A rental firm wants a floor-standing six-axis robot arm for trimming castings: flash, gate stubs, sharp edges. They hire them out to foundries by the month, so each arm meets a new crew every few weeks, gets hosed down, stands in grit, and sooner or later is driven into something. They'd take 250 a year. We have to build the arm for under 45,000 euros, without the cabinet. It needs to be IP67.

It has to carry 205 kg, with the load's centre up to 250 mm in front of the tool flange, and reach 1.93 m from the turning axis to the wrist centre. They put work all round it, so it needs a full turn, and at least 100 degrees a second on every axis. Trimmed edges should come out within 1 mm. The first tool is a small electric spindle for burrs with 6 mm shanks, and it must get 100 mm down into a pocket. Keep the arm under 2,000 kg for their forklift, and its foot within 1.3 by 0.9 m.

It goes on their floor plates: twelve M24 bolts on an 800 mm circle, at 37.5, 51 and 63 degrees either side of the fore-and-aft line, front and back, with 45 mm guide sleeves at two opposite 51 degree places. The tool flange is ISO 9409-1-160-11-M12. Drives sit in their 400 V cabinet, and the cables come along the floor from behind. A fitter on site must be able to change a motor or the whole wrist in a shift and set the zero again without a measuring rig. The arm must still know its position after weeks unplugged in the store, and somebody must be able to free a stuck arm with the drives dead.

---

## What 205 kg asks of each joint

The payload weighs 205 × 9.81 = 2,011 N. I estimate 340 kg for everything beyond the elbow and 160 kg for the lower arm. The worst static case has the lower arm leaning 85 degrees forward and the forearm near level.

Reach sets the lengths. The shoulder stands 300 mm ahead of the turning axis and the lower arm is 700 mm. The wrist centre lies 893 mm forward of the elbow and 280 mm above it, which is 936 mm away. Together that gives 300 + 697 + 936 = 1,933 mm.

## Keeping the elbow's weight off the shoulder drive

The plain layout puts the third motor and its reducer at the elbow. The shoulder drive then holds the whole moment, about 8,300 N m, against 4,900 N m for the reducer I can afford. The drive's own mass at the elbow, over 80 kg, would add 80 × 9.81 × 0.70 = 550 N m or more.

So motor 3 sits on the frame opposite motor 2. It works the forearm through a 500 mm crank, a 700 mm rod and a 500 mm rear lever. Motor 2 now carries only the weight hanging on the elbow: (340 + 205) × 9.81 × 0.70 = 3,740 N m, and about 4,400 with lower arm and rod. Motor 3 carries 2,011 × (0.936 + 0.45) = 2,790 N m of payload and about 1,100 of forearm.

The price is a limit. Lower arm and forearm must stay within 70 degrees of square, or the linkage goes flat. At that limit 11,000 N m of peak torque puts 11,000 / (0.5 × cos 70°) = 64 kN on the rod. Its weakest section is beside the bearings, where 2 × 15 × 51 = 1,530 mm² see 42 MPa on average; the notch effect at the bore is still to be worked out. The spherical bearings in its eyes bear 108 kN at rest, and they accept the tilt of the crank's pin.

## Six motors of two sizes

A rental firm wants few spares, so axes 1 to 3 share one motor and axes 4 to 6 another. They give 33 and 9.3 N m at stall. Each is built round a bought stator, rotor, brake and resolver, in an extruded eight-sided housing.

- **Axis 1:** the gears and a hollow reducer give 192:1, and the reducer is rated at 4,900 N m. No weight acts here. With about 2,200 kg m² outstretched, 11,000 N m of peak torque reaches 130 degrees/s in under half a second.
- **Axes 2 and 3:** 33 × 185 × 0.8 = 4,880 N m, set at 4,850, against 4,400 and 3,900 needed.
- **Axis 4:** 9.3 × 135 × 0.94 = 1,180 N m. With the tool turned sideways it needs 2,011 × 0.45 = 905, and about 950 with the tilting part.
- **Axis 5:** the same 950, against a reducer rated at 1,225 N m.
- **Axis 6:** 780 N m, which holds the payload 380 mm off its axis.

The brakes hold with margin: 60 × 185 = 11,100 N m at the shoulder.

## Axis 4: a gear train where a sixth reducer would cost too much

Axes 1, 2, 3, 5 and 6 have bought cycloidal reducers with their own main bearings. Axis 4 needs a 72 mm bore for cables, and another large hollow reducer works against the cost aim. Three spur stages, 17:85, 17:85 and 17:92, can be hobbed in our own shop.

They have play. The last mesh counts most, so the slow shaft's bearings sit in two eccentric sleeves. A spindle through the hollow shaft turns both from outside the closed case, and its nut then clamps the rear one. As cut, the train has 0.15/138 + 0.10/85/5.41 + 0.09/63.75/27.1 = 1.36 mrad, or 4.7 arcmin. Once set, 2.2 to 3.7 should remain.

## A wrist that comes off with its motors

Motors 5 and 6 could stand behind the elbow and drive through nested shafts. Those shafts would fill the tube, and a damaged wrist would mean opening the arm's gearing. I put both motors in the wrist. It bolts to the tube with sixteen M10 screws and a dowel, and its cables part at plugs just inside the joint. The heads face back along the tube, so they need an angle nutrunner; a long straight driver doesn't fit.

## Iron links, aluminium covers

Base, frame, arms, crank, rod and wrist are sand castings in ductile iron. At 250 a year, patterns and cores pay and permanent dies don't. Aluminium links have under half the stiffness for the same section, and the 2,000 kg limit doesn't force them. Machined faces carry 3 mm of stock, and opposite seats are bored or ground in line. Gear cover, rear cap and wrist covers are cast aluminium.

Motor shafts, stub shafts and pins are turned from 42CrMo4. Our own gears, and the layshafts of axis 4, are hobbed from 16MnCr5 and case-hardened; the hob cuts the finished flanks, so each mesh has play for distortion. Guards, lids and the hose bracket are laser-cut sheet.

## Full turn, and crashes

A fixed stop on axis 1 would cost (21 + 18)/322 rad, or 7 degrees, each way. A 42 mm pin on the base instead tips over as the frame's lug passes. At rated torque it bends at 15.2 kN × 165 mm / 7,270 mm³ = 345 MPa, and it is changed after a crash. At the peak of 11,000 N m it would see 775 MPa, past its yield, so it must be thicker or be shown to stop a full-speed swing.

Polyurethane buffers end the travel of axis 2, the elbow and axis 5. The two at the front of the frame take (11,000 + 4,400) / 0.14 / 2 = 55 kN each from drive and weight, and are rated at 60. A hit at full speed adds 1.25 kJ, which alone needs 21 mm of travel if the force is to stay within 60 kN. That is too much for buffers 30 mm high, so taller ones must be fitted and tested. Axes 4 and 6, and the crank's own turn against the frame, have no mechanical stop; the controller alone limits them. A wrong zero defeats that: the crank still needs a buffer, and axes 4 and 6 overtravel switches.

## Fourteen lines through moving joints

Each motor has a power and a resolver cable, and the tool has a lead and an air line. All rise through a 96 mm bore in axis 1. Rubber inserts grip them at the base, above axis 1, at the lower arm and behind the forearm, so each joint has its own free length. A helix takes the twist of axis 4, and a flat coil under the wrist's left cover takes axis 5.

The loop behind the lower arm must be set to about 595 mm. It then clears crank and heel by only some 6 mm, which the first arm must confirm.

Sockets sit upright under the overhanging rear of the base, so plugs go in level from behind. The box that they lead into holds a battery-backed board that counts turns, and a board with one brake-release button per axis, fed from a service supply. The arm must be slung before a button is pressed, or it drops; a warning plate beside the buttons, which the model still lacks, must say so before the first arm is hired out.

## Grit, water and the burr

Reducers, motor spigots and elbow caps have O-rings squeezed by a fifth, turning shafts have lip seals, and joints without a ring or gasket take flange sealant. The flat lids sit metal to metal over 6 mm foam in a 4 mm recess. A sheet guard, a rubber curtain and a spring-wound apron keep chips off the shoulder. When the arm leans far forward, the curtain meets the floor or the base's rear box and bends.

The burr stands 116 mm below the collet. I estimate that its long shank whips near 13,000 rpm, so it is held to 6,000 although the spindle can do 24,000.

## Building and servicing it

Base, axis 1 reducer and frame go together first. The lower arm comes next with crank and rod already in it, then the shoulder reducers, covers and motors. The forearm is built aside and hung on two stub shafts, and the wired wrist follows. Every axis has a pair of 6 mm holes, whose gauge pins stand in line at zero.

## Check against the brief

- **205 kg, 250 mm out:** every drive holds it within its rated torque, but axis 2's 9 % to spare rests on estimated masses and efficiency, which must be measured. The strength of the castings and the tilting load on the reducers' main bearings are to be tested, and the first wrist housings should be sectioned at their heavy places.
- **Reach 1.93 m:** met, 1,933 mm.
- **Full turn:** met, 360 degrees.
- **100 degrees/s:** met in moves of a second or so, 120 at the slowest axis; longer ones await a sum of motor heating. Axis 2 and the elbow share motor 3's 130 when they move the same way, so both can't do 100 at once: the buyer must be asked.
- **Edge within 1 mm:** to be tested. Axis 4's play alone can move the burr 0.64 mm (3.7 arcmin at 595 mm), the design's weakest point. Other play, zeroing and bending must add up to under 0.36 mm, or the tube gear be split and sprung.
- **100 mm pocket:** met, 116 mm.
- **Under 2,000 kg:** met, 1,742 kg with the spindle.
- **Foot 1.3 × 0.9 m:** met, about 1.15 × 0.80 m.
- **Floor plate, tool flange, rear cables:** met: twelve M24 holes on 800 mm at 37.5, 51 and 63 degrees, two 45 mm sleeve bores, eleven M12 threads on 160 mm, sockets facing back.
- **IP67:** to be tested.
- **Motor or wrist in a shift, zero reset:** gauge holes and plugs provided; the time is to be tested.
- **Position after storage:** to be tested for battery life.
- **Freeing a stuck arm:** provided, to be tested.
- **45,000 euros:** not costed. Sand castings, two motor sizes and the hobbed axis 4 train serve it.

design.py (build123d, millimetres) builds the pieces and their assembly, and ends with product, the parts list, where each made piece names the folder of its shop programs. Its other words: bodies: what moves as one, the first standing still; joins: how the copies of a body hold; joints: a tree, each at 0 in the pose drawn; loops: pins that close a linkage; couples: gears, screws, belts and cables; followers: pushed along until they touch; cables: drawn only; order: each copy with the way it comes from, and how far; show: about six seconds of the product at work; stands: false if it is held, hung or bolted down; mounted: what a wall, door or bench holds; pushed: stays until it is moved on; slings: cloth or cord fast to two bodies; yearly: how many are made in a year; spec: the ratings, loads, sizes and flows of such a product; drives: what moves each axis; tools: tool points with their payload. Part 1 of 5:

FILE: design.py
import math
from functools import cache
from types import SimpleNamespace
from typing import NamedTuple

from build123d import *


X, Y, Z = Vector(1, 0, 0), Vector(0, 1, 0), Vector(0, 0, 1)
SIDES = (-1, 1)

# ---------------------------------------------------------------- axes and pose
SHOULDER_X, SHOULDER_Z = 300, 814.5
LOWER_LENGTH, LEVER_LENGTH = 700, 500  # the parallelogram
ELBOW_OFFSET, FOREARM, FLANGE_X = 280, 893, 200
AXIS_2, AXIS_3, AXIS_5 = 13, 19.5, 25.5  # degrees from the calibration pose
AXIS_2_RANGE, AXIS_3_RANGE = (-42, 85), (-20, 120)
ELBOW_ANGLE, LINKAGE_LIMIT = AXIS_3 - AXIS_2, 70  # axis 3 stays within this of axis 2

SHOULDER = Pos(SHOULDER_X, 0, SHOULDER_Z)
LOWER = SHOULDER * Rot(0, AXIS_2, 0)
CRANK = SHOULDER * Rot(0, AXIS_3, 0)
ROD = Pos((CRANK * Pos(-LEVER_LENGTH, 0, 0)).position) * Rot(0, AXIS_2, 0)
UPPER = Pos((LOWER * Pos(0, 0, LOWER_LENGTH)).position) * Rot(0, AXIS_3, 0)
WRIST = UPPER * Pos(FOREARM, 0, ELBOW_OFFSET)
TILT = WRIST * Rot(0, AXIS_5, 0)
TOOL = Pos(WRIST.position)  # upright, so that the spindle hangs plumb

# ---------------------------------------------------------------- shop sizes
STOCK = 3  # on the machined faces of castings
LEAD_IN = 0.8  # chamfer at the mouth of a seat
CLOSE, SLIP, WIDE_SLIP = 0.02, 0.05, 0.2  # taken off a motor's spigots, off a pilot, and off one that goes into a wide milled seat
SNUG, TIGHT, PRESS, HEAVY, SHRINK = 0.01, 0.02, 0.03, 0.05, 0.08  # interference, from a bearing's ring up to a gear that is shrunk on
SHEET, SQUEEZE = 3, 0.5  # a clamp strip sinks so far into its rubber
GASKET, GASKET_GAP = 1, 0.8  # rubber between machined faces, free and fitted
FOAM, FOAM_GAP, FOAM_PLAY = 6, 4, 0.5  # closed-cell foam lies in a milled recess, and its lid is screwed down metal to metal: it is squeezed by a third
CORD, GROOVE_WIDTH, GROOVE_DEPTH = 3, 4, 2.4  # O-rings are squeezed by a fifth, and fill three quarters of the groove
BACKLASH = 0.06  # x module, off the teeth of a gear that has a reducer behind it
DOWELS = {6: 16, 8: 20, 12: 30}  # diameter: length; one clocks each flange of the six axes
DOWEL_FLOAT = 1  # a dowel's room each way along its slot
GAUGE_PIN, GAUGE_DEPTH = 6, 8  # each axis has a pair of reamed holes, whose gauge pins stand in line at its zero
DRILL_POINT = 118
PITCH = {4: 0.7, 5: 0.8, 6: 1, 8: 1.25, 10: 1.5, 12: 1.75, 16: 2, 20: 2.5, 24: 3}
CLEARANCE = {4: 4.5, 5: 5.5, 6: 6.6, 8: 9, 10: 11, 12: 13.5, 16: 17.5}
CAP_HEAD = {4: (7, 3), 5: (8.5, 4), 6: (10, 5), 8: (13, 6), 10: (16, 8), 12: (18, 10), 16: (24, 14)}  # ISO 4762: head, key
PLUG, PLUG_PITCH, PLUG_HEAD, PLUG_LENGTH, TAPER_LENGTH = 16, 1.5, 21, 12, 10  # DIN 908 on machined seats, DIN 906 in cast faces
WRIST_PLUG, WRIST_PLUG_PITCH, WRIST_PLUG_HEAD, WRIST_PLUG_LENGTH = 10, 1, 14, 8  # DIN 908
EARTH, LUG, LUG_OFFSET, LUG_HEIGHT = 5, 0.8, 7.5, 10  # earth screws and their ring terminals


# ---------------------------------------------------------------- places and outlines
def polar(radius, angle):
    return radius * math.cos(math.radians(angle)), radius * math.sin(math.radians(angle))


def plane(at, way):
    """The plane through a point that faces along way; its x is the piece's x, or y where it faces along x."""
    across = Y if abs(way.X) > 0.7 else X
    return Plane(at, x_dir=across - way * across.dot(way), z_dir=way)


def on(at, way):
    return Location(plane(at, way))


def bolt_circle(centre, way, diameter, count, start=0):
    return [plane(centre, way).from_local_coords(polar(diameter / 2, start + 360 * k / count)) for k in range(count)]


def plan(z):
    return Plane.XY.offset(z)


def side(y):
    return Plane.XZ.offset(-y)


def across(x):
    return Plane.YZ.offset(x)


def chained(corners, at):
    """A face from corners, each a point or the start, middle and end of an arc, joined by straight lines."""
    edges, points = [], [point for corner in corners for point in corner]
    if sum(a.cross(b).Z for a, b in zip(points, points[1:] + points[:1])) < 0:
        corners = [corner[::-1] for corner in corners[::-1]]
    for corner, following in zip(corners, corners[1:] + corners[:1]):
        if len(corner) == 3:
            edges.append(Edge.make_three_point_arc(*corner))
        if (corner[-1] - following[0]).length > 1e-6:
            edges.append(Edge.make_line(corner[-1], following[0]))
    return at * Face(Wire(edges))


def rounded(points, at=Plane.XY):
    """A polygon through (u, v) or (u, v, corner radius)."""
    corners = []
    for k, point in enumerate(points):
        here, radius = Vector(*point[:2]), point[2] if len(point) > 2 else 0
        back, ahead = ((Vector(*points[(k + step) % len(points)][:2]) - here).normalized() for step in (-1, 1))
        half = math.radians(back.get_angle(ahead)) / 2
        leg, middle = radius / math.tan(half), (back + ahead).normalized() * (radius / math.sin(half) - radius)
        corners.append((here + back * leg, here + middle, here + ahead * leg) if radius else (here,))
    return chained(corners, at)


def wrapped(circles, at=Plane.XY):
    """The outline that runs anticlockwise round circles (u, v, radius); a negative radius is a hollow, 0 a corner."""
    headings = []
    for (u0, v0, r0), (u1, v1, r1) in zip(circles, circles[1:] + circles[:1]):
        headings.append(math.degrees(math.atan2(v1 - v0, u1 - u0) - math.asin((r1 - r0) / math.hypot(u1 - u0, v1 - v0))))
    corners = []
    for (u, v, radius), arriving, leaving in zip(circles, headings[-1:] + headings[:-1], headings):
        turn = (leaving - arriving) % 360 - (360 if radius < 0 else 0)
        arc = tuple(Vector(u, v) + Vector(*polar(radius, arriving - 90 + turn * part)) for part in (0, 0.5, 1))
        corners.append(arc if radius else arc[:1])
    return chained(corners, at)


def oblong(u0, u1, v0, v1, radius=0, at=Plane.XY):
    return rounded([(u0, v0, radius), (u1, v0, radius), (u1, v1, radius), (u0, v1, radius)], at)


def disc(u, v, radius, at=Plane.XY):
    return at * Face(Wire.make_circle(radius, Plane((u, v, 0))))


def octagon(flats, at=Plane.XY, radius=0, u=0):
    corners = (polar(flats / 2 / math.cos(math.pi / 8), 22.5 + 45 * k) for k in range(8))
    return rounded([(u + a, b, radius) for a, b in corners], at)


def hexagon(flats, at=Plane.XY):
    return rounded([polar(flats / math.sqrt(3), 60 * k) for k in range(6)], at)


def symmetric(half):
    """A half outline above the u axis, followed by its mirror image."""
    return half + [(u, -v, *rest) for u, v, *rest in reversed(half)]


def slab(sketch, way, height, far=0, near=0, draft=0):
    """An extrusion with draft, its far and near edges rounded; a negative radius is a chamfer."""
    at = Plane(sketch)
    with BuildPart() as body:
        extrude(at.location.inverse() * sketch, height, taper=draft)
        for radius, end in ((far, -1), (near, 0)):
            if radius:
                (fillet if radius > 0 else chamfer)(body.faces().sort_by(Axis.Z)[end].edges(), abs(radius))
    return at * (body.part.solid() if at.z_dir.dot(way) > 0 else body.part.solid().mirror(Plane.XY))


def spun(points, at=(0, 0, 0), way=Z):
    """A body of revolution about way, through (radius, height) or (radius, height, corner radius)."""
    with BuildPart() as body:
        revolve(on(at, way) * rounded(points, Plane.XZ), Axis(at, way))
    return body.part.solid()


def peg(at, way, diameter, length):
    return Solid.make_cylinder(diameter / 2, length, plane(at, way))


def sleeve(bore, outside, z0, z1):
    return spun([(bore / 2, z0), (outside / 2, z0), (outside / 2, z1), (bore / 2, z1)])


def spigot_groove(seat, z):
    """The groove of an O-ring round a spigot that goes into a seat, as (diameter, from, to)."""
    return seat - 2 * GROOVE_DEPTH, z - GROOVE_WIDTH / 2, z + GROOVE_WIDTH / 2


def ring_groove(seat, z):
    d, z0, z1 = spigot_groove(seat, z)
    return sleeve(d, seat + 1, z0, z1)


def face_groove(bore, z):
    """The room for an O-ring of that bore in a face at z."""
    return sleeve(bore + CORD - GROOVE_WIDTH, bore + CORD + GROOVE_WIDTH, z - GROOVE_DEPTH, z + GROOVE_DEPTH)


def oval(x, half_y, half_z, fullness):
    """A section across x between an ellipse (fullness 2) and a square."""
    points = []
    for k in range(24):
        c, s = polar(1, 15 * k)
        reach = (abs(c) ** fullness + abs(s) ** fullness) ** (-1 / fullness)
        points.append((x, half_y * c * reach, half_z * s * reach))
    return Face(Wire([Edge.make_spline([Vector(p) for p in points], periodic=True, parameters=list(range(25)))]))


# ---------------------------------------------------------------- machined features
class Seat(NamedTuple):
    """Round recesses below spots, or faced bosses if they have no depth. way points out of the metal."""
    name: str
    spots: list
    way: Vector
    d: float
    depth: float = 0
    fit: bool = False
    above: float = STOCK + 1


class Pad(NamedTuple):
    """A milled flat or pocket floor. With an island, a round journal of (centre, diameter) is left standing."""
    name: str
    face: Face
    way: Vector
    above: float = STOCK + 1
    island: tuple = ()


class Holes(NamedTuple):
    """Drilled d x depth, then tapped (with a pitch) or reamed to size x length."""
    name: str
    spots: list
    way: Vector
    d: float
    depth: float
    size: float = 0
    length: float = 0
    pitch: float = 0


def drilled(name, spots, way, d, depth):
    return Holes(name, spots, way, d, depth)


def tapped(name, spots, way, size, length, pitch=0):
    pitch = pitch or PITCH[size]
    return Holes(name, spots, way, round(size - pitch + 0.01, 1), length + 2 * pitch, size, length, pitch)


def reamed(name, spots, way, size, length, chips=1.5):
    return Holes(name, spots, way, round(size - 0.3, 1), length + chips, size, length)


def dowel_hole(spot, way, d, tight=True):
    return reamed("clocking dowel", [spot], way, d - TIGHT if tight else d + CLOSE, DOWELS[d] / 2 + 1, 0.5)


def dowel_slot(spot, way, d, length=0, along=X):
    """In a flange that a pilot or a first dowel centres: the slot points at that, so that its dowel only clocks the flange"""
    depth = (length or DOWELS[d]) / 2 + 1
    return Pad("clocking slot", wrapped([(s * DOWEL_FLOAT, 0, (d + CLOSE) / 2) for s in SIDES], Plane(spot - way * depth, x_dir=along, z_dir=way)), way, depth + 0.5)


def zero_hole(axis, spot, way, depth=GAUGE_DEPTH):
    return reamed(f"zero of axis {axis}", [spot], way, GAUGE_PIN, depth, 0.5)


def scallop(name, spot, outward, way, radius, reach, above):
    """A recess for a screw's head that opens toward the piece's edge."""
    return Pad(name, wrapped([(0, 0, radius), (reach, 0, radius + reach / 4)], Plane(spot, x_dir=outward, z_dir=way)), way, above)


def shifted(spots, by):
    return [spot + by for spot in spots]


def cutter(cut):
    """The room that a feature takes out of the piece."""
    if isinstance(cut, Pad):
        room = Solid.extrude(cut.face, cut.way * cut.above)
        return [room.cut(peg(cut.island[0] - cut.way, cut.way, cut.island[1], cut.above + 2)) if cut.island else room]
    r = cut.d / 2
    if isinstance(cut, Seat):
        mouth = [(r, -LEAD_IN), (r + LEAD_IN, 0), (r + LEAD_IN, cut.above)] if cut.fit else [(r, cut.above)]
        shape = [(0, -cut.depth), (r, -cut.depth), *mouth, (0, cut.above)]
    else:
        mouth = [(r, -cut.length), (cut.size / 2, -cut.length), (cut.size / 2, 0.5)] if cut.size else [(r, 0.5)]
        shape = [(0, -cut.depth - r / math.tan(math.radians(DRILL_POINT / 2))), (r, -cut.depth), *mouth, (0, 0.5)]
    return [spun(shape, spot, cut.way) for spot in cut.spots]


def machine(*cuts):
    """Cuts the features from the part being built: faces and seats, then holes."""
    for kinds in ((Seat, Pad), Holes):
        if rooms := [room for cut in cuts if isinstance(cut, kinds) for room in cutter(cut)]:
            add(rooms, mode=Mode.SUBTRACT)


def features(*cuts):
    return {cut.name: cut for cut in cuts}


def steps(start, *lengths):
    """The (radius, z) line of a stepped shaft or bore, from (diameter, z at its end)."""
    points = []
    for d, end in lengths:
        points += [(d / 2, start), (d / 2, end)]
        start = end
    return points


class Turned(NamedTuple):
    """A lathe piece along z. Grooves and threads are (diameter, from, to) and (diameter, from, to, pitch)."""
    outer: list
    inner: list = []
    edge: float = 0.5
    grooves: list = []
    threads: list = []

    def lines(self):
        """The outer and the inner line, each with z rising and its outside corners chamfered."""
        inner = self.inner or [(0, self.outer[0][1]), (0, self.outer[-1][1])]
        loop = [Vector(*p) for p in self.outer + inner[::-1]]
        lines = [], []
        for k, here in enumerate(loop):
            back, ahead = loop[k - 1] - here, loop[(k + 1) % len(loop)] - here
            size = min(self.edge, 0.4 * back.length, 0.4 * ahead.length)
            square = here.X > 0 and size >= 0.2 and ahead.normalized().cross(back.normalized()).Z > 0.999
            points = [here + back.normalized() * size, here + ahead.normalized() * size] if square else [here]
            lines[k >= len(self.outer)].extend((p.X, p.Y) for p in points)
        return lines[0], lines[1][::-1]

    def section(self):
        outer, inner = self.lines()
        return rounded(outer + inner[::-1], Plane.XZ)


def turn(shape):
    """Revolves a lathe piece into the part being built, and cuts its grooves."""
    revolve(shape.section(), Axis.Z)
    for d, z0, z1 in shape.grooves:
        add(sleeve(d, d + 40, z0, z1), mode=Mode.SUBTRACT)


# The shop has no gear grinder: its hob cuts the finished flanks, and every mesh has play for what the quench does to them
class Teeth(NamedTuple):
    """Involute spur teeth of 20 degrees, from z0 to z1; one tooth points along x. fine: mm off each tooth of a mesh that has no reducer behind it."""
    module: float
    count: int
    z0: float
    z1: float
    fine: float = 0

    @property
    def thinning(self):
        return self.fine or BACKLASH * self.module

    @property
    def pitch_r(self):
        return self.module * self.count / 2

    @property
    def tip_d(self):
        return self.module * (self.count + 2)

    def gaps(self):
        """The ring of tooth gaps, as a sketch at z0."""
        base, root, past = self.pitch_r * math.cos(math.radians(20)), self.pitch_r - 1.25 * self.module, self.tip_d / 2 + 0.1 * self.module
        involute = lambda r: math.sqrt((r / base) ** 2 - 1) - math.acos(base / r)
        half = lambda r: math.degrees((math.pi / 2 - self.thinning / self.module) / self.count + involute(self.pitch_r) - involute(max(r, base)))
        low = max(base, root)
        radii = [low + (past - low) * (k / 5) ** 1.5 for k in range(6)]
        edges = []
        for k in range(self.count):
            here, following = 360 * k / self.count, 360 * (k + 1) / self.count
            at = lambda r, angle: Vector(*polar(r, angle), self.z0)
            rising, falling = [at(r, here - half(r)) for r in radii], [at(r, here + half(r)) for r in radii[::-1]]
            floor = [at(root, here + half(root)), at(root, (here + following) / 2), at(root, following - half(root))]
            edges += [Edge.make_spline(rising), Edge.make_line(rising[-1], falling[0]), Edge.make_spline(falling), Edge.make_three_point_arc(*floor)]
            if root < base:
                edges += [Edge.make_line(falling[-1], floor[0]), Edge.make_line(floor[-1], at(low, following - half(low)))]
        return Face(Wire.make_circle(past + 2, plan(self.z0)), [Wire(edges)])


def cut_teeth(teeth):
    extrude(teeth.gaps(), teeth.z1 - teeth.z0, dir=Z, mode=Mode.SUBTRACT)


def meshed(phase, driver, follower, heading):
    """The angle at which a follower meshes with a gear that stands at phase; heading points from that gear to it."""
    return heading + 180 + (180 - (phase - heading) * driver.count) / follower.count


class Key(NamedTuple):
    """A parallel key, DIN 6885 A, on the +x side of a seat of diameter d; z is its middle."""
    width: float
    height: float
    length: float
    sunk: float
    d: float
    z: float

    def bed(self):
        reach = (self.length - self.width) / 2
        return Pad("keyway", wrapped([(0, self.z - reach, self.width / 2), (0, self.z + reach, self.width / 2)], across(self.d / 2 - self.sunk)), X, self.sunk + 0.5)

    @property
    def top(self):
        """The floor of the hub's keyway, from the axis."""
        return self.d / 2 - self.sunk + self.height + 0.3


class Flange(NamedTuple):
    """A strip that leaves a flat sheet at x, toward way: legs of (bend angle, inner radius, straight length)."""
    x: float
    way: int
    half: float
    legs: list

    def fold(self, thickness):
        """Its side view, and the plane on the top face of its last leg (x along the leg, from the bend)."""
        here, heading, under, over = Vector(0, 0), 0, [], []
        for angle, radius, length in self.legs:
            reach = radius + thickness if angle > 0 else -radius
            centre = here + Vector(*polar(reach, heading + 90))
            for line, r in ((under, reach), (over, reach - thickness)):
                line.append(tuple(centre + Vector(*polar(r, heading - 90 + angle * part)) for part in (0, 0.5, 1)))
            heading += angle
            here = under[-1][-1] + Vector(*polar(length, heading))
        along, up = Vector(*polar(1, heading)), Vector(*polar(1, heading + 90))
        corners = under + [(here,), (here + up * thickness,)] + [arc[::-1] for arc in over[::-1]]
        view = Plane((self.x, 0, 0), x_dir=X * self.way, z_dir=-Y * self.way)
        start = view.from_local_coords(over[-1][-1])
        return chained(corners, view), Plane(start, x_dir=view.from_local_coords(over[-1][-1] + along) - start, z_dir=view.from_local_coords(over[-1][-1] + up) - start)


def bend(flange, thickness):
    extrude(flange.fold(thickness)[0], flange.half, both=True)


def punch(spots, way, d, thickness):
    add([peg(spot + way, -way, d, thickness + 2) for spot in spots], mode=Mode.SUBTRACT)


# ---------------------------------------------------------------- servo motors (inside
# z = 0 is the flange's face; the body lies along +z and the cables leave toward -y.
LARGE = SimpleNamespace(
    name="Large", flats=174, square=180, corners=244, plate=20, spigot=130, bolt_circle=215, bolt=12, tie=6, tie_hole=7, tie_circle=172, tie_length=215, cover_screw=45,
    stator=155, air_gap=92, stack=(52, 152), winding=18, rotor_bore=45, stator_pin=(6, 12), housing_end=212, shield_end=230, end=268, roof=6,
    drive_bearing="6207-2RS", tail_bearing="6205-2RS", seal=(35, 52, 7), drive_z=9, tail_z=208, nose=32, nose_z=-24, shank=18, shank_length=32, pin=6, pin_z=-16,
    brake=120, brake_length=30, brake_bore=30, brake_fit=HEAVY, brake_circle=96, brake_screw=(6, 35), resolver=52, resolver_bore=16, resolver_z=(234, 254), boss=70,
    lead_hole=10, lead_r=67, plug=(24, 44, 24), outlet=34, outlet_z=248, collar=(70, 14), gland_squeeze=1.6, gland_bead=7, cable=16, torque=33, kilowatts=5.5, amps=24, plug_amps=70, brake_torque=60, brake_watts=24,
    grams=dict(stator=9800, rotor=3400, brake=2100, disc=270, hub=80, resolver=190, resolver_rotor=70))
SMALL = SimpleNamespace(
    name="Small", flats=112, square=112, corners=150 - SLIP, plate=16, spigot=80, bolt_circle=132, bolt=6, tie=4, tie_hole=4.8, tie_circle=108, tie_length=160, cover_screw=35,
    stator=96, air_gap=58, stack=(37, 117), winding=12, rotor_bore=26, stator_pin=(5, 10), housing_end=159, shield_end=171, end=199, roof=4,
    drive_bearing="6204-2RS", tail_bearing="6202-2RS", seal=(20, 35, 7), drive_z=7, tail_z=156, nose=18, nose_z=-22, shank=12, shank_length=26, pin=4, pin_z=-15,
    brake=72, brake_length=24, brake_bore=18, brake_fit=PRESS, brake_circle=60, brake_screw=(4, 25), resolver=37, resolver_bore=10, resolver_z=(174, 190), boss=48,
    lead_hole=8, lead_r=41, plug=(14, 28, 19), outlet=26, outlet_z=184, collar=(30, 1.5), gland_squeeze=1, gland_bead=4, cable=8, torque=9.3, kilowatts=2.6, amps=7, plug_amps=23, brake_torque=16, brake_watts=14,
    grams=dict(stator=2900, rotor=1150, brake=620, disc=50, hub=40, resolver=80, resolver_rotor=30))
SPIGOT_LENGTH, PILOT_LENGTH = 8, 2.5
FLOAT = 1  # end play of the second bearing of a shaft that the first one locates
SIGNAL_D, SIGNAL_PLUG, SIGNAL_HOLE = 6, (12, 24, 19), 8  # plugs are wide, long and high
POWER_ANGLE, SIGNAL_ANGLE, EARTH_ANGLE, EARTH_TURN = 150, 30, 115, 10  # where both sockets and the earth screw stand on the shield
BRAKE_HUB = 18
# The stator is shrunk into the housing, down to a shoulder. A pin in a notch of its stack clocks it, and takes the peak torque (930 N) however hot the housing runs.
STATOR_FIT, STATOR_SHOULDER, STATOR_NOTCH = 0.1, 2, 3

BEARINGS = {  # kind, bore, outside, width, grams
    "6202-2RS": ("sealed ball", 15, 35, 11, 45), "6204-2RS": ("sealed ball", 20, 47, 14, 106), "6205-2RS": ("sealed ball", 25, 52, 15, 128), "6204": ("ball", 20, 47, 14, 106),
    "NJ206 C3": ("cylindrical roller", 30, 62, 16, 205), "6207-2RS": ("sealed ball", 35, 72, 17, 290), "6015-2RS": ("sealed ball", 75, 115, 20, 640),
    "61926-2RS": ("sealed ball", 130, 180, 24, 1600), "3204 C3": ("double-row ball", 20, 47, 20.6, 160), "BS2-2210-2RS": ("sealed spherical roller", 50, 90, 28, 700), "33012": ("tapered roller", 60, 95, 27, 710),
    "32926": ("tapered roller", 130, 180, 32, 2400), "32028": ("tapered roller", 140, 210, 45, 5250)}


def bearing(number):
    kind, bore, outside, width, grams = BEARINGS[number]
    fit = (HEAVY if outside < 100 else SHRINK) if "tapered" in kind else PRESS if number.startswith("NJ") else SNUG
    return SimpleNamespace(number=number, kind=kind, bore=bore, outside=outside, width=width, grams=grams, journal=bore + (TIGHT if number.startswith("NJ") else SNUG), seat=outside - fit,
                           shoulder=round(bore + (outside - bore) * 0.24), relief=round(outside - (outside - bore) * 0.25))


def ties(m, z):
    return bolt_circle(Z * z, Z, m.tie_circle, 4, 22.5)


def cover_screws(m, z):
    return bolt_circle(Z * z, Z, m.tie_circle, 4, -22.5)


def motor_bolts(m, z):
    return bolt_circle(Z * z, Z, m.bolt_circle, 4, 45)


def outlet_ways(m):
    """Where the power cable and the resolver cable pass the outlet, as (x, diameter)."""
    return (-SIGNAL_D / 2 - 0.5, m.cable), (m.cable / 2 + 0.5, SIGNAL_D)


def motor_flange_shape(m):
    """The drive bearing floats here; the tail bearing, clamped between shield and brake, locates the shaft."""
    drive = bearing(m.drive_bearing)
    end = m.drive_z + drive.width
    return Turned(steps(-SPIGOT_LENGTH, (m.spigot - CLOSE, 0), (m.corners, m.plate), (m.stator - 2 * STATOR_SHOULDER - SLIP, end)),
                  steps(-SPIGOT_LENGTH, (m.seal[1], m.seal[2] - SPIGOT_LENGTH), (m.seal[1] - 6, m.drive_z - 2), (drive.relief, m.drive_z - FLOAT), (drive.seat, end)),
                  grooves=[spigot_groove(m.spigot, -SPIGOT_LENGTH / 2)])


def motor_flange_cuts(m):
    return features(drilled("bolt holes", motor_bolts(m, m.plate), Z, CLEARANCE[m.bolt], m.plate + 1),
                    tapped("tie bolt threads", ties(m, m.plate), Z, m.tie, m.plate + 3))


def motor_flange_outline(m):
    return oblong(-m.square / 2, m.square / 2, -m.square / 2, m.square / 2)


def make_motor_flange(m):
    with BuildPart() as part:
        turn(motor_flange_shape(m))
        extrude(Pos(0, 0, -SPIGOT_LENGTH) * motor_flange_outline(m), m.end, mode=Mode.INTERSECT)
        machine(*motor_flange_cuts(m).values())
    return part.part


def make_motor_housing(m):
    with BuildPart() as part:
        extrude(octagon(m.flats, plan(m.plate), 3), m.housing_end - m.plate)
        punch(ties(m, m.housing_end), Z, m.tie_hole, m.housing_end)  # extruded, and so ISO 273 coarse
        revolve(rounded([(0, m.plate), *motor_housing_bore(m), (0, m.housing_end)], Plane.XZ), Axis.Z, mode=Mode.SUBTRACT)
        machine(stator_pin_hole(m))
    return part.part


def motor_housing_bore(m):
    r, step = m.stator / 2, m.stator / 2 - STATOR_SHOULDER
    return [(step + 0.5, m.plate), (step, m.plate + 0.5), (step, m.stack[0]), (r, m.stack[0]), (r, m.housing_end - 0.5), (r + 0.5, m.housing_end)]


def stator_pin_hole(m):
    return reamed("stator pin", [Vector(0, -m.flats / 2, sum(m.stack) / 2)], -Y, m.stator_pin[0] - TIGHT, (m.flats - m.stator) / 2 + 1)


def motor_shield_shape(m):
    tail = bearing(m.tail_bearing)
    return Turned(steps(m.tail_z, (m.stator - CLOSE, m.housing_end), (round(m.flats * 1.09), m.shield_end), (m.stator - 2 - WIDE_SLIP, m.shield_end + PILOT_LENGTH), (m.boss, m.resolver_z[1])),
                  steps(m.tail_z, (tail.seat, m.tail_z + tail.width), (tail.relief, m.resolver_z[0]), (m.resolver + SLIP, m.resolver_z[1])), edge=0.3)


def motor_shield_cuts(m):
    """The tie bolts end here, so that the brake stays fast while the cover is off."""
    top, thick = m.shield_end + PILOT_LENGTH, m.shield_end - m.housing_end
    return features(Seat("tie bolt counterbores", ties(m, m.shield_end), Z, CAP_HEAD[m.tie][0] + 1, m.tie + 0.5),
                    drilled("tie bolt holes", ties(m, m.shield_end), Z, CLEARANCE[m.tie], thick + 1),
                    drilled("brake screw holes", bolt_circle(Z * top, Z, m.brake_circle, 3, 90), Z, CLEARANCE[m.brake_screw[0]], top - m.tail_z + 1),
                    tapped("cover threads", cover_screws(m, m.shield_end), Z, m.tie, thick + 3),
                    reamed("power lead hole", [Vector(*polar(m.lead_r, POWER_ANGLE), top)], Z, m.lead_hole, top - m.tail_z + 1),
                    reamed("thermistor lead hole", [Vector(*polar(m.lead_r, SIGNAL_ANGLE), top)], Z, SIGNAL_HOLE, top - m.tail_z + 1),
                    tapped("earth thread", [Vector(*polar(m.lead_r, EARTH_ANGLE), top)], Z, EARTH, 11))


def make_motor_shield(m):
    with BuildPart() as part:
        turn(motor_shield_shape(m))
        extrude(octagon(m.flats, radius=3), m.end, mode=Mode.INTERSECT)
        machine(*motor_shield_cuts(m).values())
    return part.part


def motor_cover_shape(m):
    return Turned(steps(m.shield_end, (round(m.flats * 1.09), m.end)), edge=0.3)


def outlet_top(m):
    return m.outlet_z + m.cable / 2 + 3


def gland_beads(m):
    return [Vector(s * ((m.outlet + m.gland_bead) / 2 - 1), 2.5 + (m.gland_bead - m.flats) / 2, m.shield_end) for s in SIDES]


def motor_cover_cuts(m):
    """The cover has screws of its own, and a notch that goes over the gland: the harness is plugged in first, in the open."""
    notch = oblong(-m.outlet / 2, m.outlet / 2, -m.flats / 2 - 16, 14 - m.stator / 2, 7, plan(outlet_top(m)))
    return features(Seat("terminal room", [Z * m.shield_end], -Z, m.stator - 2, m.end - m.roof - m.shield_end, True),
                    Seat("screw counterbores", cover_screws(m, m.end), Z, CAP_HEAD[m.tie][0] + 1, m.tie + 0.5),
                    drilled("screw holes", cover_screws(m, m.end), Z, CLEARANCE[m.tie], m.end - m.shield_end + 1),
                    drilled("gland grooves", gland_beads(m), -Z, m.gland_bead, outlet_top(m) - m.shield_end - 3),
                    Pad("cable notch", notch, -Z, outlet_top(m) - m.shield_end + 1))


def make_motor_cover(m):
    with BuildPart() as part:
        turn(motor_cover_shape(m))
        extrude(octagon(m.flats, radius=3), m.end, mode=Mode.INTERSECT)
        machine(*motor_cover_cuts(m).values())
    return part.part


def motor_shaft_shape(m):
    drive, tail = bearing(m.drive_bearing), bearing(m.tail_bearing)
    return Turned(steps(m.nose_z, (m.nose, -SPIGOT_LENGTH - 2), (drive.journal, m.drive_z + drive.width), (drive.shoulder, m.stack[0] - 12), (m.rotor_bore + 5, m.stack[0]),
                        (m.rotor_bore + TIGHT, m.stack[1] + 4), (m.brake_bore + 5, m.tail_z - m.brake_length), (m.brake_bore + m.brake_fit, m.tail_z), (tail.journal, m.resolver_z[0]), (m.resolver_bore + TIGHT, m.resolver_z[1])))


def pin_length(m):
    return m.nose // 2 * 2 - 2


def cross_hole(m, d, over=0.1):
    """The pin sits tight in the shaft, and backs up the press fit of a hardened shank, in which it has play.
    The shank's hole lies under a tooth, so the press's fixture lines both holes up: the pinion by its teeth, the shaft by its hole."""
    return reamed("pin hole", [Vector(d / 2, 0, m.pin_z)], X, m.pin + over, d + 1)


def motor_shaft_cuts(m):
    return features(reamed("pinion seat", [Z * m.nose_z], -Z, m.shank, m.shank_length + 1), cross_hole(m, m.nose, -TIGHT))


def make_motor_shaft(m):
    with BuildPart() as part:
        turn(motor_shaft_shape(m))
        machine(*motor_shaft_cuts(m).values())
    return part.part


def make_stator(m):
    (z0, z1), inner, outer = m.stack, m.air_gap / 2, (m.stator + STATOR_FIT) / 2
    half = (m.stator_pin[0] + SLIP) / 2
    with BuildPart() as part:
        revolve(rounded([(inner, z0), (inner + 3, z0), (inner + 3, z0 - m.winding, 5), (outer - 4, z0 - m.winding, 5), (outer - 4, z0), (outer, z0), (outer, z1), (outer - 4, z1),
                         (outer - 4, z1 + m.winding, 5), (inner + 3, z1 + m.winding, 5), (inner + 3, z1), (inner, z1)], Plane.XZ), Axis.Z)
        extrude(oblong(-half, half, -outer - 1, STATOR_NOTCH - outer, at=plan(z0)), z1 - z0, mode=Mode.SUBTRACT)
    return part.part


def make_ring(bore, outside, z0, z1):
    with BuildPart() as part:
        turn(Turned(steps(z0, (outside, z1)), steps(z0, (bore, z1)), 0.3))
    return part.part


def brake_threads(m):
    return tapped("screws", bolt_circle(Z * m.tail_z, Z, m.brake_circle, 3, 90), Z, m.brake_screw[0], 13)


def make_brake(m):
    """Coil body, armature and counter plate; the lined disc turns in the gap."""
    z0, room = m.tail_z - m.brake_length, m.brake_bore + 16
    with BuildPart() as part:
        turn(Turned(steps(z0, (m.brake, m.tail_z)), steps(z0, (room, z0 + 3), (m.brake - 8, z0 + 7.4), (room, z0 + BRAKE_HUB + 1), (m.brake_bore + 12, m.tail_z))))
        machine(brake_threads(m))
    return part.part


def make_brake_hub(m):
    """It is pressed against the shaft's shoulder; the disc slides along its hexagon."""
    with BuildPart() as part:
        extrude(hexagon(m.brake_bore + 8, plan(m.tail_z - m.brake_length)), BRAKE_HUB)
        punch([Z * 0], -Z, m.brake_bore, m.tail_z)
    return part.part


def make_brake_disc(m):
    """It floats on the hub, so that the armature presses it onto the counter plate and both linings hold."""
    z0 = m.tail_z - m.brake_length
    with BuildPart() as part:
        turn(Turned(steps(z0 + 3.2, (m.brake - 10, z0 + 7.2))))
        extrude(hexagon(m.brake_bore + 8.04, plan(z0)), BRAKE_HUB, mode=Mode.SUBTRACT)
    return part.part


def make_connector(size, inward, hole):
    """A keyed plug in its socket, lying along y; the socket's hollow spigot sits in a lead hole of the shield, at the origin."""
    (width, length, height), middle = size, -inward
    with BuildPart() as part:
        add(slab(oblong(middle - width / 2, middle + width / 2, -length / 2, length / 2, 1), Z, height, far=-0.8))
        extrude(oblong(middle - 1, middle + 1, -length / 4, length / 4), height + 1)
        extrude(wrapped([(middle, 0, hole / 2 + 0.5), (0, 0, hole / 2 + 1)]), 3)
        add(sleeve(hole - 1.4, hole + SHRINK, -8, 0))
    return part.part


def power_plug_r(m):
    return m.boss / 2 + 2 + m.plug[0] / 2


def make_motor_connector(m):
    return make_connector(m.plug, m.lead_r - power_plug_r(m), m.lead_hole)


def make_resolver_connector():
    return make_connector(SIGNAL_PLUG, 3, SIGNAL_HOLE)


def make_gland(m):
    """A split rubber block round both cables; the cover squeezes it onto the shield, and holds it by its beads."""
    wall, half, (width, depth) = -m.flats / 2, m.outlet / 2 + m.gland_squeeze, m.collar
    with BuildPart() as part:
        extrude(oblong(-half, half, wall, 0.8 - m.stator / 2, at=plan(m.shield_end)), outlet_top(m) + m.gland_squeeze - m.shield_end)
        add([peg(p, Z, m.gland_bead, outlet_top(m) - m.shield_end - 4) for p in gland_beads(m)])
        extrude(oblong(-width / 2, width / 2, m.shield_end, m.end - 2, 2, side(wall)), depth, dir=-Y)
        add([peg((x, wall - depth - 1, m.outlet_z), Y, d, depth + 20) for x, d in outlet_ways(m)], mode=Mode.SUBTRACT)
    return part.part


def pinion_shape(m, teeth, neck):
    return Turned(steps(teeth.z0, (teeth.tip_d, teeth.z1), (neck, m.nose_z), (m.shank + PRESS, m.nose_z + m.shank_length)), edge=0.3)


def make_pinion(m, teeth, neck):
    with BuildPart() as part:
        turn(pinion_shape(m, teeth, neck))
        cut_teeth(teeth)
        machine(cross_hole(m, m.shank + PRESS))
    return part.part


def make_input_gear(m, d, end):
    """A cycloidal reducer's sun pinion, as sold with it; its teeth lie inside the unit."""
    with BuildPart() as part:
        turn(Turned(steps(end, (d, m.nose_z), (m.shank + PRESS, m.nose_z + m.shank_length))))
        machine(cross_hole(m, m.shank + PRESS))
    return part.part


# ---------------------------------------------------------------- base
BASE_FRONT, BASE_HALF, BASE_HEEL = 405, 399, -668
FOOT, DECK, BOX_TOP, BASE_WALL, BASE_DRAFT, REAR_SLOPE = 8, 104, 200, 21, 3, 25
BOX_FOOT, BOX_BROW, BOX_FLOOR, LIFT_Z = -378, -425, 24, 60
NECK_R, NECK_TOP, NECK_UNDER, NECK_PILOT, NECK_CIRCLE = 215, 190, 158, 160, 290
FLOOR_R, FLOOR_ANGLES, FLOOR_HOLE, FLOOR_SEAT, FOOT_PAD = 400, (37.5, 51, 63), 30, 84, 32  # M24 floor bolts
GUIDE_SLEEVE, GUIDE_DEPTH = 45, 12  # two H7 bores under the feet take the foundation's guide sleeves
LID_X, LID_HALF, LID_LAND, FOAM_WIDTH = (-672, -448), 332, 18, 12  # the lid lies flush, on a milled land round its gasket
TONGUE_END, TONGUE_HALF = -418, 30  # it is lifted by a tongue over a notch in the box's edge
# The connector plate stands upright under the box's brow, so that the plugs go on level, 70 above the floor, with 50 above them for their levers
PANEL_HALF, PANEL_HEIGHT, PANEL_LAND, PANEL_Z, PANEL_WALL = 350, 140, 16, 92, 18
STOP_R, STOP_ANGLE, STOP_PIVOT, STOP_SOCKET, STOP_D, STOP_TOP, STOP_LEAN, STOP_DOWEL = 322, 135, 128, 195, 42, 372, 12, 16
BOARD_AT, BOARD_SIZE, BOARD_INSET, BOARD_SPACER = (-560, 150), (110, 170), 6, 12  # measurement board
BATTERY_AT, BATTERY_HOLES = (-590, -10), 84
EARTH_AT = Vector(-600, -215, BOX_FLOOR)  # a spot that is left bare of paint
BULKHEAD, ENTRY_Z, ENTRY_HALF, ENTRY_SQUEEZE = 14, 60, (46, 33), 1.5  # the wall that shuts the rear box, and its cable entry

STOP = Rot(0, 0, STOP_ANGLE) * Pos(STOP_R, 0, STOP_PIVOT)
PANEL, LID_Z = Plane((BASE_HEEL, 0, PANEL_Z), x_dir=-Y, z_dir=-X), BOX_TOP - SHEET
FLOOR_GROUPS = [[(sx * polar(FLOOR_R, a)[0], sy * polar(FLOOR_R, a)[1]) for a in FLOOR_ANGLES][::sx * sy] for sx in SIDES for sy in SIDES]
FLOOR_SPOTS = [Vector(x, y, FLOOR_SEAT) for group in FLOOR_GROUPS for x, y in group]
LID_SPOTS = [Vector(x, y / 2 * (LID_HALF - LID_LAND / 2), 0) for x in (LID_X[0] + LID_LAND / 2, LID_X[1] - LID_LAND / 2) for y in range(-2, 3)]
PANEL_SPOTS = [Vector(x / 5 * (PANEL_HALF - 20), y * (PANEL_HEIGHT - PANEL_LAND) / 2, 0) for x in range(-5, 6, 2) for y in SIDES]
BOARD_SPOTS = [Vector(x * (BOARD_SIZE[0] / 2 - BOARD_INSET), y * (BOARD_SIZE[1] / 2 - BOARD_INSET), 0) for x in SIDES for y in SIDES]
STOP_SLOT = (STOP_D / 2 / math.cos(math.radians(STOP_LEAN)) + (STOP_SOCKET - STOP_PIVOT) * math.tan(math.radians(STOP_LEAN))) + 0.05  # half length


def round_group(group, radius, z):
    return wrapped([(x, y, radius) for x, y in group], plan(z))


def bolt_recess(group, radius, z):
    """The sunk pad of three floor bolts, open to the base's edge."""
    ends = group[0], group[-1]
    outward = [(x * 1.25, y * 1.25) if x > 0 else (x * 0.95, y + math.copysign(150, y)) for x, y in ends]
    return wrapped([(x, y, radius) for x, y in (ends[0], *outward, ends[1])], plan(z))


def base_plan(inset, z):
    return rounded(symmetric([(BASE_HEEL - 160, BASE_HALF - inset), (245 - inset * 0.4, BASE_HALF - inset, 130 - inset), (372 - inset * 0.9, 290 - inset * 0.5, 130 - inset), (BASE_FRONT - inset, 120, 300)]), plan(z))


def base_side(inset, z0):
    heel = lambda z: BASE_HEEL - (z - FOOT) * math.tan(math.radians(REAR_SLOPE)) + inset / math.cos(math.radians(REAR_SLOPE))
    return rounded([(heel(z0), z0), (BASE_FRONT + 50, z0), (BASE_FRONT + 50, DECK - inset), (BOX_FOOT - inset * 0.6, DECK - inset, 30), (BOX_BROW - inset * 0.6, BOX_TOP - inset, 26),
                    (heel(BOX_TOP - inset), BOX_TOP - inset, 22 - inset / 2)], side(0))


def lid_outline(inset=0, at=Plane.XY):
    return oblong(LID_X[0] + inset, LID_X[1] - inset, inset - LID_HALF, LID_HALF - inset, 12, at)


def panel_outline(inset=0, at=Plane.XY):
    return oblong(inset - PANEL_HALF, PANEL_HALF - inset, inset - PANEL_HEIGHT / 2, PANEL_HEIGHT / 2 - inset, 12, at)


def panel_bay(margin, at):
    """The recess round the connector plate, open below."""
    return oblong(-PANEL_HALF - margin, PANEL_HALF + margin, -PANEL_Z - margin, PANEL_HEIGHT / 2 + margin, 12 + margin, at)


def entry_outline(grow, x):
    return oblong(-ENTRY_HALF[0] - grow, ENTRY_HALF[0] + grow, ENTRY_Z - ENTRY_HALF[1] - grow, ENTRY_Z + ENTRY_HALF[1] + grow, 12 + grow, across(x))


@cache
def base_body():
    """The outer shape: deck, rear box, bolt pads, neck and the stop pin's socket."""
    with BuildPart() as body:
        extrude(base_plan(0, FOOT), BOX_TOP, taper=BASE_DRAFT)
        extrude(base_side(0, FOOT - 5), BASE_HALF + 10, both=True, mode=Mode.INTERSECT)
        fillet([e for e in body.edges() if e.center().Z > FOOT + 1 and (e.bounding_box().min.Z > DECK - 1 or e.center().X < BASE_HEEL)
                and not (e.bounding_box().size.X < 0.01 and e.bounding_box().size.Z < 0.01 and e.center().X < 0)], 18)
        add(spun([(0, DECK - 10), (372, DECK - 10), (372, DECK - 4), (NECK_R + 4, DECK + 30, 34), (NECK_R, NECK_TOP + STOCK), (0, NECK_TOP + STOCK)]))
        add(slab(oblong(BOX_FOOT - 30, -NECK_R + 30, -95, 95, 10, plan(DECK - 10)), Z, 34, far=6, draft=20))
        add([slab(disc(0, LIFT_Z, 17, side(s * (BASE_HALF - 8))), Y * s, 8, far=1.5, draft=10) for s in SIDES])
        for group in FLOOR_GROUPS:
            extrude(bolt_recess(group, 34, FLOOR_SEAT + 2), 26, taper=-30, mode=Mode.SUBTRACT)
        add(STOP * slab(oblong(-35, 35, -60, 60, 18, plan(FLOOR_SEAT - STOP_PIVOT)), Z, STOP_SOCKET - FLOOR_SEAT, far=4, draft=1))
    return body.part

@cache
def base_room():
    """The cored room under the deck, with the openings of neck, lid and connector plate."""
    with BuildPart() as room:
        extrude(base_plan(BASE_WALL, 0), BOX_TOP, taper=BASE_DRAFT)
        extrude(base_side(BASE_WALL, -5), BASE_HALF, both=True, mode=Mode.INTERSECT)
        add(spun([(0, 40), (275, 40), (275, DECK - 14), (192, DECK + 12, 20), (188, NECK_UNDER - 2, 10), (NECK_PILOT / 2 - STOCK, NECK_UNDER - 2), (NECK_PILOT / 2 - STOCK, NECK_TOP + 30), (0, NECK_TOP + 30)]))
        add(slab(oblong(BOX_FOOT - 30, -NECK_R + 30, -72, 72, 10, plan(DECK - 30)), Z, 33, far=5, draft=15))
        for group in FLOOR_GROUPS:
            extrude(round_group(group, 27, -1), DECK, mode=Mode.SUBTRACT)
            extrude(bolt_recess(group, 50, FLOOR_SEAT - 16), 30, mode=Mode.SUBTRACT)
            rib = Rot(0, 0, math.degrees(math.atan2(group[1][1], group[1][0])))
            extrude(rib * rounded([(FLOOR_R, 20), (FLOOR_R, NECK_UNDER), (180, NECK_UNDER), (180, 110, 30), (290, 20, 30)], side(0)), 8, both=True, mode=Mode.SUBTRACT)
        extrude(oblong(BASE_HEEL - 40, LID_X[1], -BASE_HALF, BASE_HALF, at=plan(FOOT)), BOX_FLOOR - FOOT, mode=Mode.SUBTRACT)
        extrude(oblong(-BASE_HALF, BASE_HALF, FOOT, BOX_TOP, at=across(LID_X[1])) - entry_outline(0, LID_X[1]), -BULKHEAD, mode=Mode.SUBTRACT)
        extrude(oblong(BASE_HEEL - 160, BASE_HEEL + PANEL_WALL, -BASE_HALF, BASE_HALF, at=plan(FOOT)), BOX_TOP, mode=Mode.SUBTRACT)
        extrude(lid_outline(LID_LAND + FOAM_WIDTH, plan(BOX_TOP - 40)), 70)
        extrude(panel_outline(PANEL_LAND + FOAM_WIDTH, PANEL.offset(5)), -40)
    return room.part


@cache
def cast_base():
    with BuildPart() as casting:
        add(base_body())
        add(base_room(), mode=Mode.SUBTRACT)
        extrude(panel_bay(9, PANEL.offset(STOCK)), 120, mode=Mode.SUBTRACT)
        add(slab(oblong(LID_X[1] - 2, BOX_FOOT, -TONGUE_HALF - 7, TONGUE_HALF + 7, 6, plan(BOX_TOP + 1)), -Z, 11, far=2, draft=3), mode=Mode.SUBTRACT)
        for group in FLOOR_GROUPS:
            extrude(round_group(group, FOOT_PAD, -STOCK), FOOT + STOCK + 6)
        add([peg(p + Z * 5, -Z, FLOOR_HOLE, DECK) for p in FLOOR_SPOTS], mode=Mode.SUBTRACT)
    return casting.part


BASE_CUTS = features(
    *[Pad(f"foot {k + 1}", round_group(group, FOOT_PAD + 1, 0), -Z) for k, group in enumerate(FLOOR_GROUPS)],
    Seat("guide sleeve bores", [Vector(*FLOOR_GROUPS[k][1]) for k in (0, 3)], -Z, GUIDE_SLEEVE, GUIDE_DEPTH, True),
    Seat("bolt seats under the neck", bolt_circle(Z * NECK_UNDER, -Z, NECK_CIRCLE, 12, 15), -Z, 30),
    Seat("neck face", [Z * NECK_TOP], Z, 2 * NECK_R + 4),
    Seat("reducer pilot", [Z * NECK_TOP], Z, NECK_PILOT, 8, True),
    Seat("floor bolt seats", FLOOR_SPOTS, Z, 53),
    Pad("stop pin slot", STOP * oblong(-STOP_D / 2 - 0.2, STOP_D / 2 + 0.2, -STOP_SLOT, STOP_SLOT, 11, plan(-26)), Z, STOP_SOCKET - STOP_PIVOT + 27),
    drilled("fixture holes", [Vector(sx * x, sy * y, FLOOR_SEAT + 2) for x, y in [polar(FLOOR_R, sum(FLOOR_ANGLES[:2]) / 2)] for sx in SIDES for sy in SIDES], Z, 10, FLOOR_SEAT + 6),
    drilled("reducer bolt holes", bolt_circle(Z * NECK_TOP, Z, NECK_CIRCLE, 12, 15), Z, CLEARANCE[16], NECK_TOP - NECK_UNDER + 1),
    Pad("lid seat", lid_outline(-1, plan(LID_Z)), Z, SHEET + 1), Pad("lid gasket recess", lid_outline(LID_LAND, plan(LID_Z - FOAM_GAP)), Z, FOAM_GAP + 1),
    Pad("connector seat", panel_bay(2, PANEL), -X), Pad("connector gasket recess", panel_outline(PANEL_LAND, PANEL.offset(-FOAM_GAP)), -X, FOAM_GAP + 1),
    tapped("lid threads", shifted(LID_SPOTS, Z * LID_Z), Z, 6, 11),
    tapped("connector plate threads", [PANEL.from_local_coords(p) for p in PANEL_SPOTS], PANEL.z_dir, 6, 12),
    tapped("board threads", shifted(BOARD_SPOTS, Vector(*BOARD_AT, BOX_FLOOR)), Z, 4, 9),
    tapped("battery threads", [Vector(BATTERY_AT[0] + s * BATTERY_HOLES / 2, BATTERY_AT[1], BOX_FLOOR) for s in SIDES], Z, 4, 9),
    tapped("earth thread", [EARTH_AT], Z, EARTH, 11),
    *[tapped(f"{name} lifting thread", [Vector(0, s * BASE_HALF, LIFT_Z)], Y * s, 16, 30) for s, name in ((-1, "right"), (1, "left"))],
    tapped("side thread", [Vector(-615, 3.8 - BASE_HALF, 80)], -Y, 10, 11), tapped("small side threads", [Vector(28, 1 - BASE_HALF, 28), Vector(-527, 7.2 - BASE_HALF, 145)], -Y, 6, 10),
    dowel_hole(Vector(NECK_CIRCLE / 2, 0, NECK_TOP), Z, 12), zero_hole(1, Vector(0, -NECK_R - 1.5, 172), -Y),
    reamed("stop pin dowel", [(STOP * Pos(34.3, 0, 0)).position], STOP.x_axis.direction, STOP_DOWEL - TIGHT, 70))


def make_base():
    with BuildPart() as part:
        add(cast_base())
        machine(*BASE_CUTS.values())
    return part.part


def make_base_lid():
    with BuildPart() as part:
        extrude(lid_outline() + oblong(LID_X[1] - 10, TONGUE_END, -TONGUE_HALF, TONGUE_HALF, 8), SHEET)
        punch(LID_SPOTS, -Z, CLEARANCE[6], SHEET)
    return part.part


def make_gasket(face, spots, screw, thickness, at=Plane.XY):
    """It is cut flat; face and spots lie in the plane at."""
    with BuildPart() as part:
        extrude(at.location.inverse() * face, thickness, dir=Z)
        punch([at.to_local_coords(p) for p in spots], -Z, CLEARANCE[screw], thickness)
    return part.part


def make_foam(face):
    with BuildPart() as part:
        extrude(face, FOAM)
    return part.part


def make_lid_gasket():
    return make_foam(lid_outline(LID_LAND + FOAM_PLAY) - lid_outline(LID_LAND + FOAM_WIDTH))


def make_connector_gasket():
    return make_foam(panel_outline(PANEL_LAND + FOAM_PLAY) - panel_outline(PANEL_LAND + FOAM_WIDTH))


# Connector plate. The cut-outs are those of 24 B and 6 B bulkhead housings.
SOCKETS = {"Power socket": SimpleNamespace(x=-20, length=140, window=108, holes=130), "Wrist socket": SimpleNamespace(x=145, length=140, window=108, holes=130),
           "Signal socket": SimpleNamespace(x=280, length=80, window=52, holes=70)}
PANEL_SHEET, SOCKET_WIDTH, SOCKET_WINDOW, SOCKET_HOLES, SOCKET_FLANGE = 6, 43, 35, 32, 4
BRAKE_BOARD_X, BRAKE_BOARD, BRAKE_SPACER, BUTTON_PITCH, BUTTON_Y, BUTTON_D, BUTTON_CORD = -212, (200, 76), 12, 28, 16, 10, 2.5
BUTTON_GROOVE, BUTTON_THREAD, BUTTON_NUT = BRAKE_SPACER - 0.8 * BUTTON_CORD, 0.75, 7
BRAKE_SPOTS = [Vector(x * (BRAKE_BOARD[0] / 2 - BOARD_INSET), y * (BRAKE_BOARD[1] / 2 - BOARD_INSET), 0) for x in (-1, 0, 1) for y in SIDES]
BUTTON_SPOTS = [Vector((k - 2.5) * BUTTON_PITCH, BUTTON_Y, 0) for k in range(6)]
BOARD_THICKNESS, SPACER_STUD = 1.6, 6


def socket_spots(s):
    return [Vector(x * s.holes / 2, y * SOCKET_HOLES / 2, 0) for x in SIDES for y in SIDES]


PANEL_CUTS = features(tapped("socket threads", [p + Vector(s.x, 0, PANEL_SHEET) for s in SOCKETS.values() for p in socket_spots(s)], Z, 4, PANEL_SHEET + 2),
                      tapped("spacer threads", shifted(BRAKE_SPOTS, Vector(BRAKE_BOARD_X, 0, PANEL_SHEET)), Z, 4, PANEL_SHEET + 2))


def panel_blank():
    with BuildPart() as blank:
        extrude(panel_outline(), PANEL_SHEET)
        punch(PANEL_SPOTS, -Z, CLEARANCE[6], PANEL_SHEET)
        punch(shifted(BUTTON_SPOTS, X * BRAKE_BOARD_X), -Z, BUTTON_D + 0.8, PANEL_SHEET)
        for s in SOCKETS.values():
            extrude(oblong(s.x - s.window / 2, s.x + s.window / 2, -SOCKET_WINDOW / 2, SOCKET_WINDOW / 2, 3), PANEL_SHEET, mode=Mode.SUBTRACT)
    return blank.part


def make_connector_plate():
    with BuildPart() as part:
        add(panel_blank())
        machine(*PANEL_CUTS.values())
    return part.part


def make_socket(s):
    with BuildPart() as part:
        extrude(oblong(-s.length / 2, s.length / 2, -SOCKET_WIDTH / 2, SOCKET_WIDTH / 2, 4), SOCKET_FLANGE)
        extrude(oblong(-s.window / 2 - 4, s.window / 2 + 4, -SOCKET_WIDTH / 2, SOCKET_WIDTH / 2, 5), 29)
        extrude(oblong(-s.window / 2, s.window / 2, -SOCKET_WINDOW / 2, SOCKET_WINDOW / 2, 3, plan(14)), 15, mode=Mode.SUBTRACT)
        extrude(oblong(1 - s.window / 2, s.window / 2 - 1, 1 - SOCKET_WINDOW / 2, SOCKET_WINDOW / 2 - 1, 3), -16)
        punch(socket_spots(s), -Z, CLEARANCE[4], SOCKET_FLANGE)
    return part.part


def make_board(size, spots):
    with BuildPart() as part:
        extrude(oblong(-size[0] / 2, size[0] / 2, -size[1] / 2, size[1] / 2), BOARD_THICKNESS)
        punch(spots, -Z, 4.3, BOARD_THICKNESS)
    return part.part


def make_button():
    """Its nut draws its collar and O-ring against the plate, so the board carries neither the seal nor a thumb."""
    with BuildPart() as part:
        extrude(oblong(-6, 6, -6, 6, 1), 4)
        turn(Turned(steps(4, (BUTTON_D + 9, BRAKE_SPACER), (BUTTON_D, BRAKE_SPACER + PANEL_SHEET + BUTTON_NUT - 2), (BUTTON_D - 3, BRAKE_SPACER + PANEL_SHEET + BUTTON_NUT)), edge=0.3))
        add(sleeve(BUTTON_D, BUTTON_D + 6.6, BUTTON_GROOVE, BRAKE_SPACER + 1), mode=Mode.SUBTRACT)
    return part.part


def make_button_nut():
    """It stands as high as the button, and guards it; its mouth is dished for a fingertip."""
    with BuildPart() as part:
        extrude(hexagon(15), BUTTON_NUT)
        punch([Z * 0], -Z, BUTTON_D, BUTTON_NUT)
        chamfer(part.edges().filter_by(GeomType.CIRCLE).sort_by(Axis.Z)[-1], 2)
    return part.part


def make_spacer(d, flats, length, stud):
    with BuildPart() as part:
        extrude(hexagon(flats), length)
        add(peg(Z * 0, -Z, d, stud))
        add(peg(Z * length, -Z, d, 2 * d), mode=Mode.SUBTRACT)
    return part.part


def make_battery():
    with BuildPart() as part:
        extrude(oblong(-BATTERY_HOLES / 2 - 6, BATTERY_HOLES / 2 + 6, -10, 10, 4), 3)
        add(slab(oblong(-34, 34, -19, 19, 4), Z, 37, far=3))
        punch([X * (s * BATTERY_HOLES / 2) for s in SIDES], -Z, CLEARANCE[4], 3)
    return part.part


# The pin tips over as the frame's lug passes. It bears the rated torque of axis 1 at half its yield, and is changed after a crash.
STOP_PIN = Turned(steps(-20, (STOP_D, STOP_TOP - STOP_PIVOT)), edge=2)
STOP_PIN_HOLE = reamed("pivot", [X * (STOP_D / 2)], X, STOP_DOWEL + 0.1, STOP_D + 1)


def make_stop_pin():
    with BuildPart() as part:
        turn(STOP_PIN)
        machine(STOP_PIN_HOLE)
    return part.part


# ---------------------------------------------------------------- axis 1
RING_R, RING_Z, RING_TOP, RING_PILOT, RING_CIRCLE, RING_BOLTS, RING_FLANGE = 296, 290, 385, 530, 560, 24, 32
CENTRE_GEAR, PINION_1 = Teeth(2.5, 144, 398, 424), Teeth(2.5, 28, -79, -49)
PINION_1_NECK, REDUCER_1_RATIO = 34, 37.34
MOTOR_1_ANGLE, MOTOR_1_Z = 135, 475
MOTOR_1_AT = Vector(*polar(CENTRE_GEAR.pitch_r + PINION_1.pitch_r, MOTOR_1_ANGLE), MOTOR_1_Z)
MOTOR_1 = Pos(MOTOR_1_AT) * Rot(0, 0, MOTOR_1_ANGLE)
CABLE_TUBE_D, TUBE_SEAL = 110, (110, 130, 12)
CABLE_TUBE = Turned(steps(NECK_TOP, (CABLE_TUBE_D + HEAVY, 463), (140, 478)), steps(NECK_TOP, (96, 478)), edge=2)
CARRIER_1_THREADS = tapped("base bolts", bolt_circle(Z * NECK_TOP, -Z, NECK_CIRCLE, 12, 15), -Z, 16, 32)
RING_SEAL, DRAIN_1 = 535, tapped("drain", [Vector(-249, 0, 276)], -X, PLUG, 16, PLUG_PITCH)


def make_reducer_1_case():
    with BuildPart() as part:
        revolve(rounded([(200, 216), (244, 216, 6), (244, 232), (256, 232, 3), (256, 262, 3), (250, 262), (250, RING_Z), (RING_R, RING_Z, 4), (RING_R, RING_TOP),
                         ((RING_PILOT - WIDE_SLIP) / 2, RING_TOP), ((RING_PILOT - WIDE_SLIP) / 2, RING_TOP + 5), (75.05, RING_TOP + 5), (75.05, 375), (200, 375), (200, 300), (185, 300), (185, 270), (200, 270)], Plane.XZ), Axis.Z)
        turns = [Rot(0, 0, 360 * (k + 0.5) / RING_BOLTS) for k in range(RING_BOLTS)]
        notch = wrapped([(RING_CIRCLE / 2, 0, 13), (RING_R + 10, 0, 17)], plan(RING_Z - 1))
        extrude([t * notch for t in turns], RING_TOP - RING_FLANGE - RING_Z + 1, mode=Mode.SUBTRACT)
        punch(bolt_circle(Z * RING_TOP, Z, RING_CIRCLE, RING_BOLTS, 180 / RING_BOLTS), Z, CLEARANCE[12], RING_FLANGE)
        add([peg(p, Vector(-p.X, -p.Y, 0).normalized(), 11, 12) for p in bolt_circle(Z * 322, Z, 2 * RING_R + 2, RING_BOLTS)], mode=Mode.SUBTRACT)
        add([peg(p, Vector(-p.X, -p.Y, 0).normalized(), 8, 7) for p in bolt_circle(Z * 247, Z, 514, RING_BOLTS)], mode=Mode.SUBTRACT)
        add(face_groove(RING_SEAL, RING_TOP), mode=Mode.SUBTRACT)
        machine(Seat("drain seat", DRAIN_1.spots, -X, PLUG_HEAD + 2), DRAIN_1, drilled("oil way", DRAIN_1.spots, -X, 10, 65), dowel_slot(Vector(RING_CIRCLE / 2, 0, RING_TOP), Z, 12))
    return part.part


def make_reducer_1_carrier():
    with BuildPart() as part:
        turn(Turned(steps(NECK_TOP - 6, (NECK_PILOT - SLIP, NECK_TOP), (2 * NECK_R - 6, 215.9), (399.9, 269.95), (369.9, 300.05), (399.9, 374)),
                    steps(NECK_TOP - 6, (100, NECK_TOP), (CABLE_TUBE_D, NECK_TOP + 60), (114, 339), (162, 374))))
        machine(CARRIER_1_THREADS, dowel_slot(Vector(NECK_CIRCLE / 2, 0, NECK_TOP), -Z, 12))
    return part.part


def make_centre_gear():
    with BuildPart() as part:
        turn(Turned(steps(340, (160, 374.9), (150, RING_TOP + 5.1), (170, CENTRE_GEAR.z0), (CENTRE_GEAR.tip_d, CENTRE_GEAR.z1)), steps(340, (116, CENTRE_GEAR.z1)), edge=0.3))
        cut_teeth(CENTRE_GEAR)
    return part.part


def make_turned(shape, *cuts):
    with BuildPart() as part:
        turn(shape)
        machine(*cuts)
    return part.part


def make_cable_tube():
    return make_turned(CABLE_TUBE)


# ---------------------------------------------------------------- frame
PLATE_R, PLATE_TOP, GEAR_ROOM_TOP, NOSE_Z = 325, 455, 432, 405
CHEEK_IN, CHEEK_OUT, CHEEK_R, CHEEK_WALL, CHEEK_RIM, CHEEK_HUB_R, CHEEK_BACK = 168, 262, 262, 30, 24, 208, 6
CHEEK_FACE, COVER_R, COVER_CIRCLE, COVER_SCREWS, REDUCER_2_BODY = 264, 217, 400, 16, 340
EAR, EAR_END, CHIN = (-135, 986, 58), -318, (412, 435, 30)
WINDOW, SIDE_PAD, SIDE_PAD_Y, SIDE_PAD_Z = (272, 540, 23, 27), (30, 628), 365, 417
WEB_SHELF, WEB_X, MOTOR_1_PAD = 583, 440, 93
TAB_THICKNESS = 14  # its inner face passes 4 outside the leaning stop pin
FOOT_R, ARM_NOSE = 120, (75, 175)  # the lower arm's front runs straight from its foot to its nose
FRONT_BUFFER, BIG_BUFFER, SMALL_BUFFER = (80, 30, 12, 18), (50, 25, 10, 18), (40, 16, 8, 12)  # diameter, height, stud, its length
# Two polyurethane buffers meet that straight front squarely at 86.5 degrees: 4400 N m of weight put 3 MPa on them
FRONT_STOP_LEVER, FRONT_STOP_Y = 140, 46
FRONT_STOP = SHOULDER * Rot(0, 86.5 + math.degrees(math.atan2(*ARM_NOSE)), 0) * on((FOOT_R + FRONT_BUFFER[1], 0, FRONT_STOP_LEVER), -X)
BRIDGE_SPACER, BRIDGE_STUD, BRIDGE_HOLE = 35, 10, 100  # the harness's clamp above the cable tube
BRIDGE_SPOTS = bolt_circle(Z * 0, Z, 200, 2, 45)
# A post on the bridge holds the arm's cables to the left of the crank's sweep, and aims their loop between crank, motor 1 and heel
POST_X, POST_HALF, POST_KNEE, POST_LEAN, POST_REACH, POST_EYE_R = 12, 20, 25, 12, 33, 29
POST_FOOT, POST_HEAD = Flange(93, 1, POST_HALF, [(90, SHEET, POST_KNEE)]), Flange(100, 1, POST_HALF, [(85, SHEET, POST_REACH)])
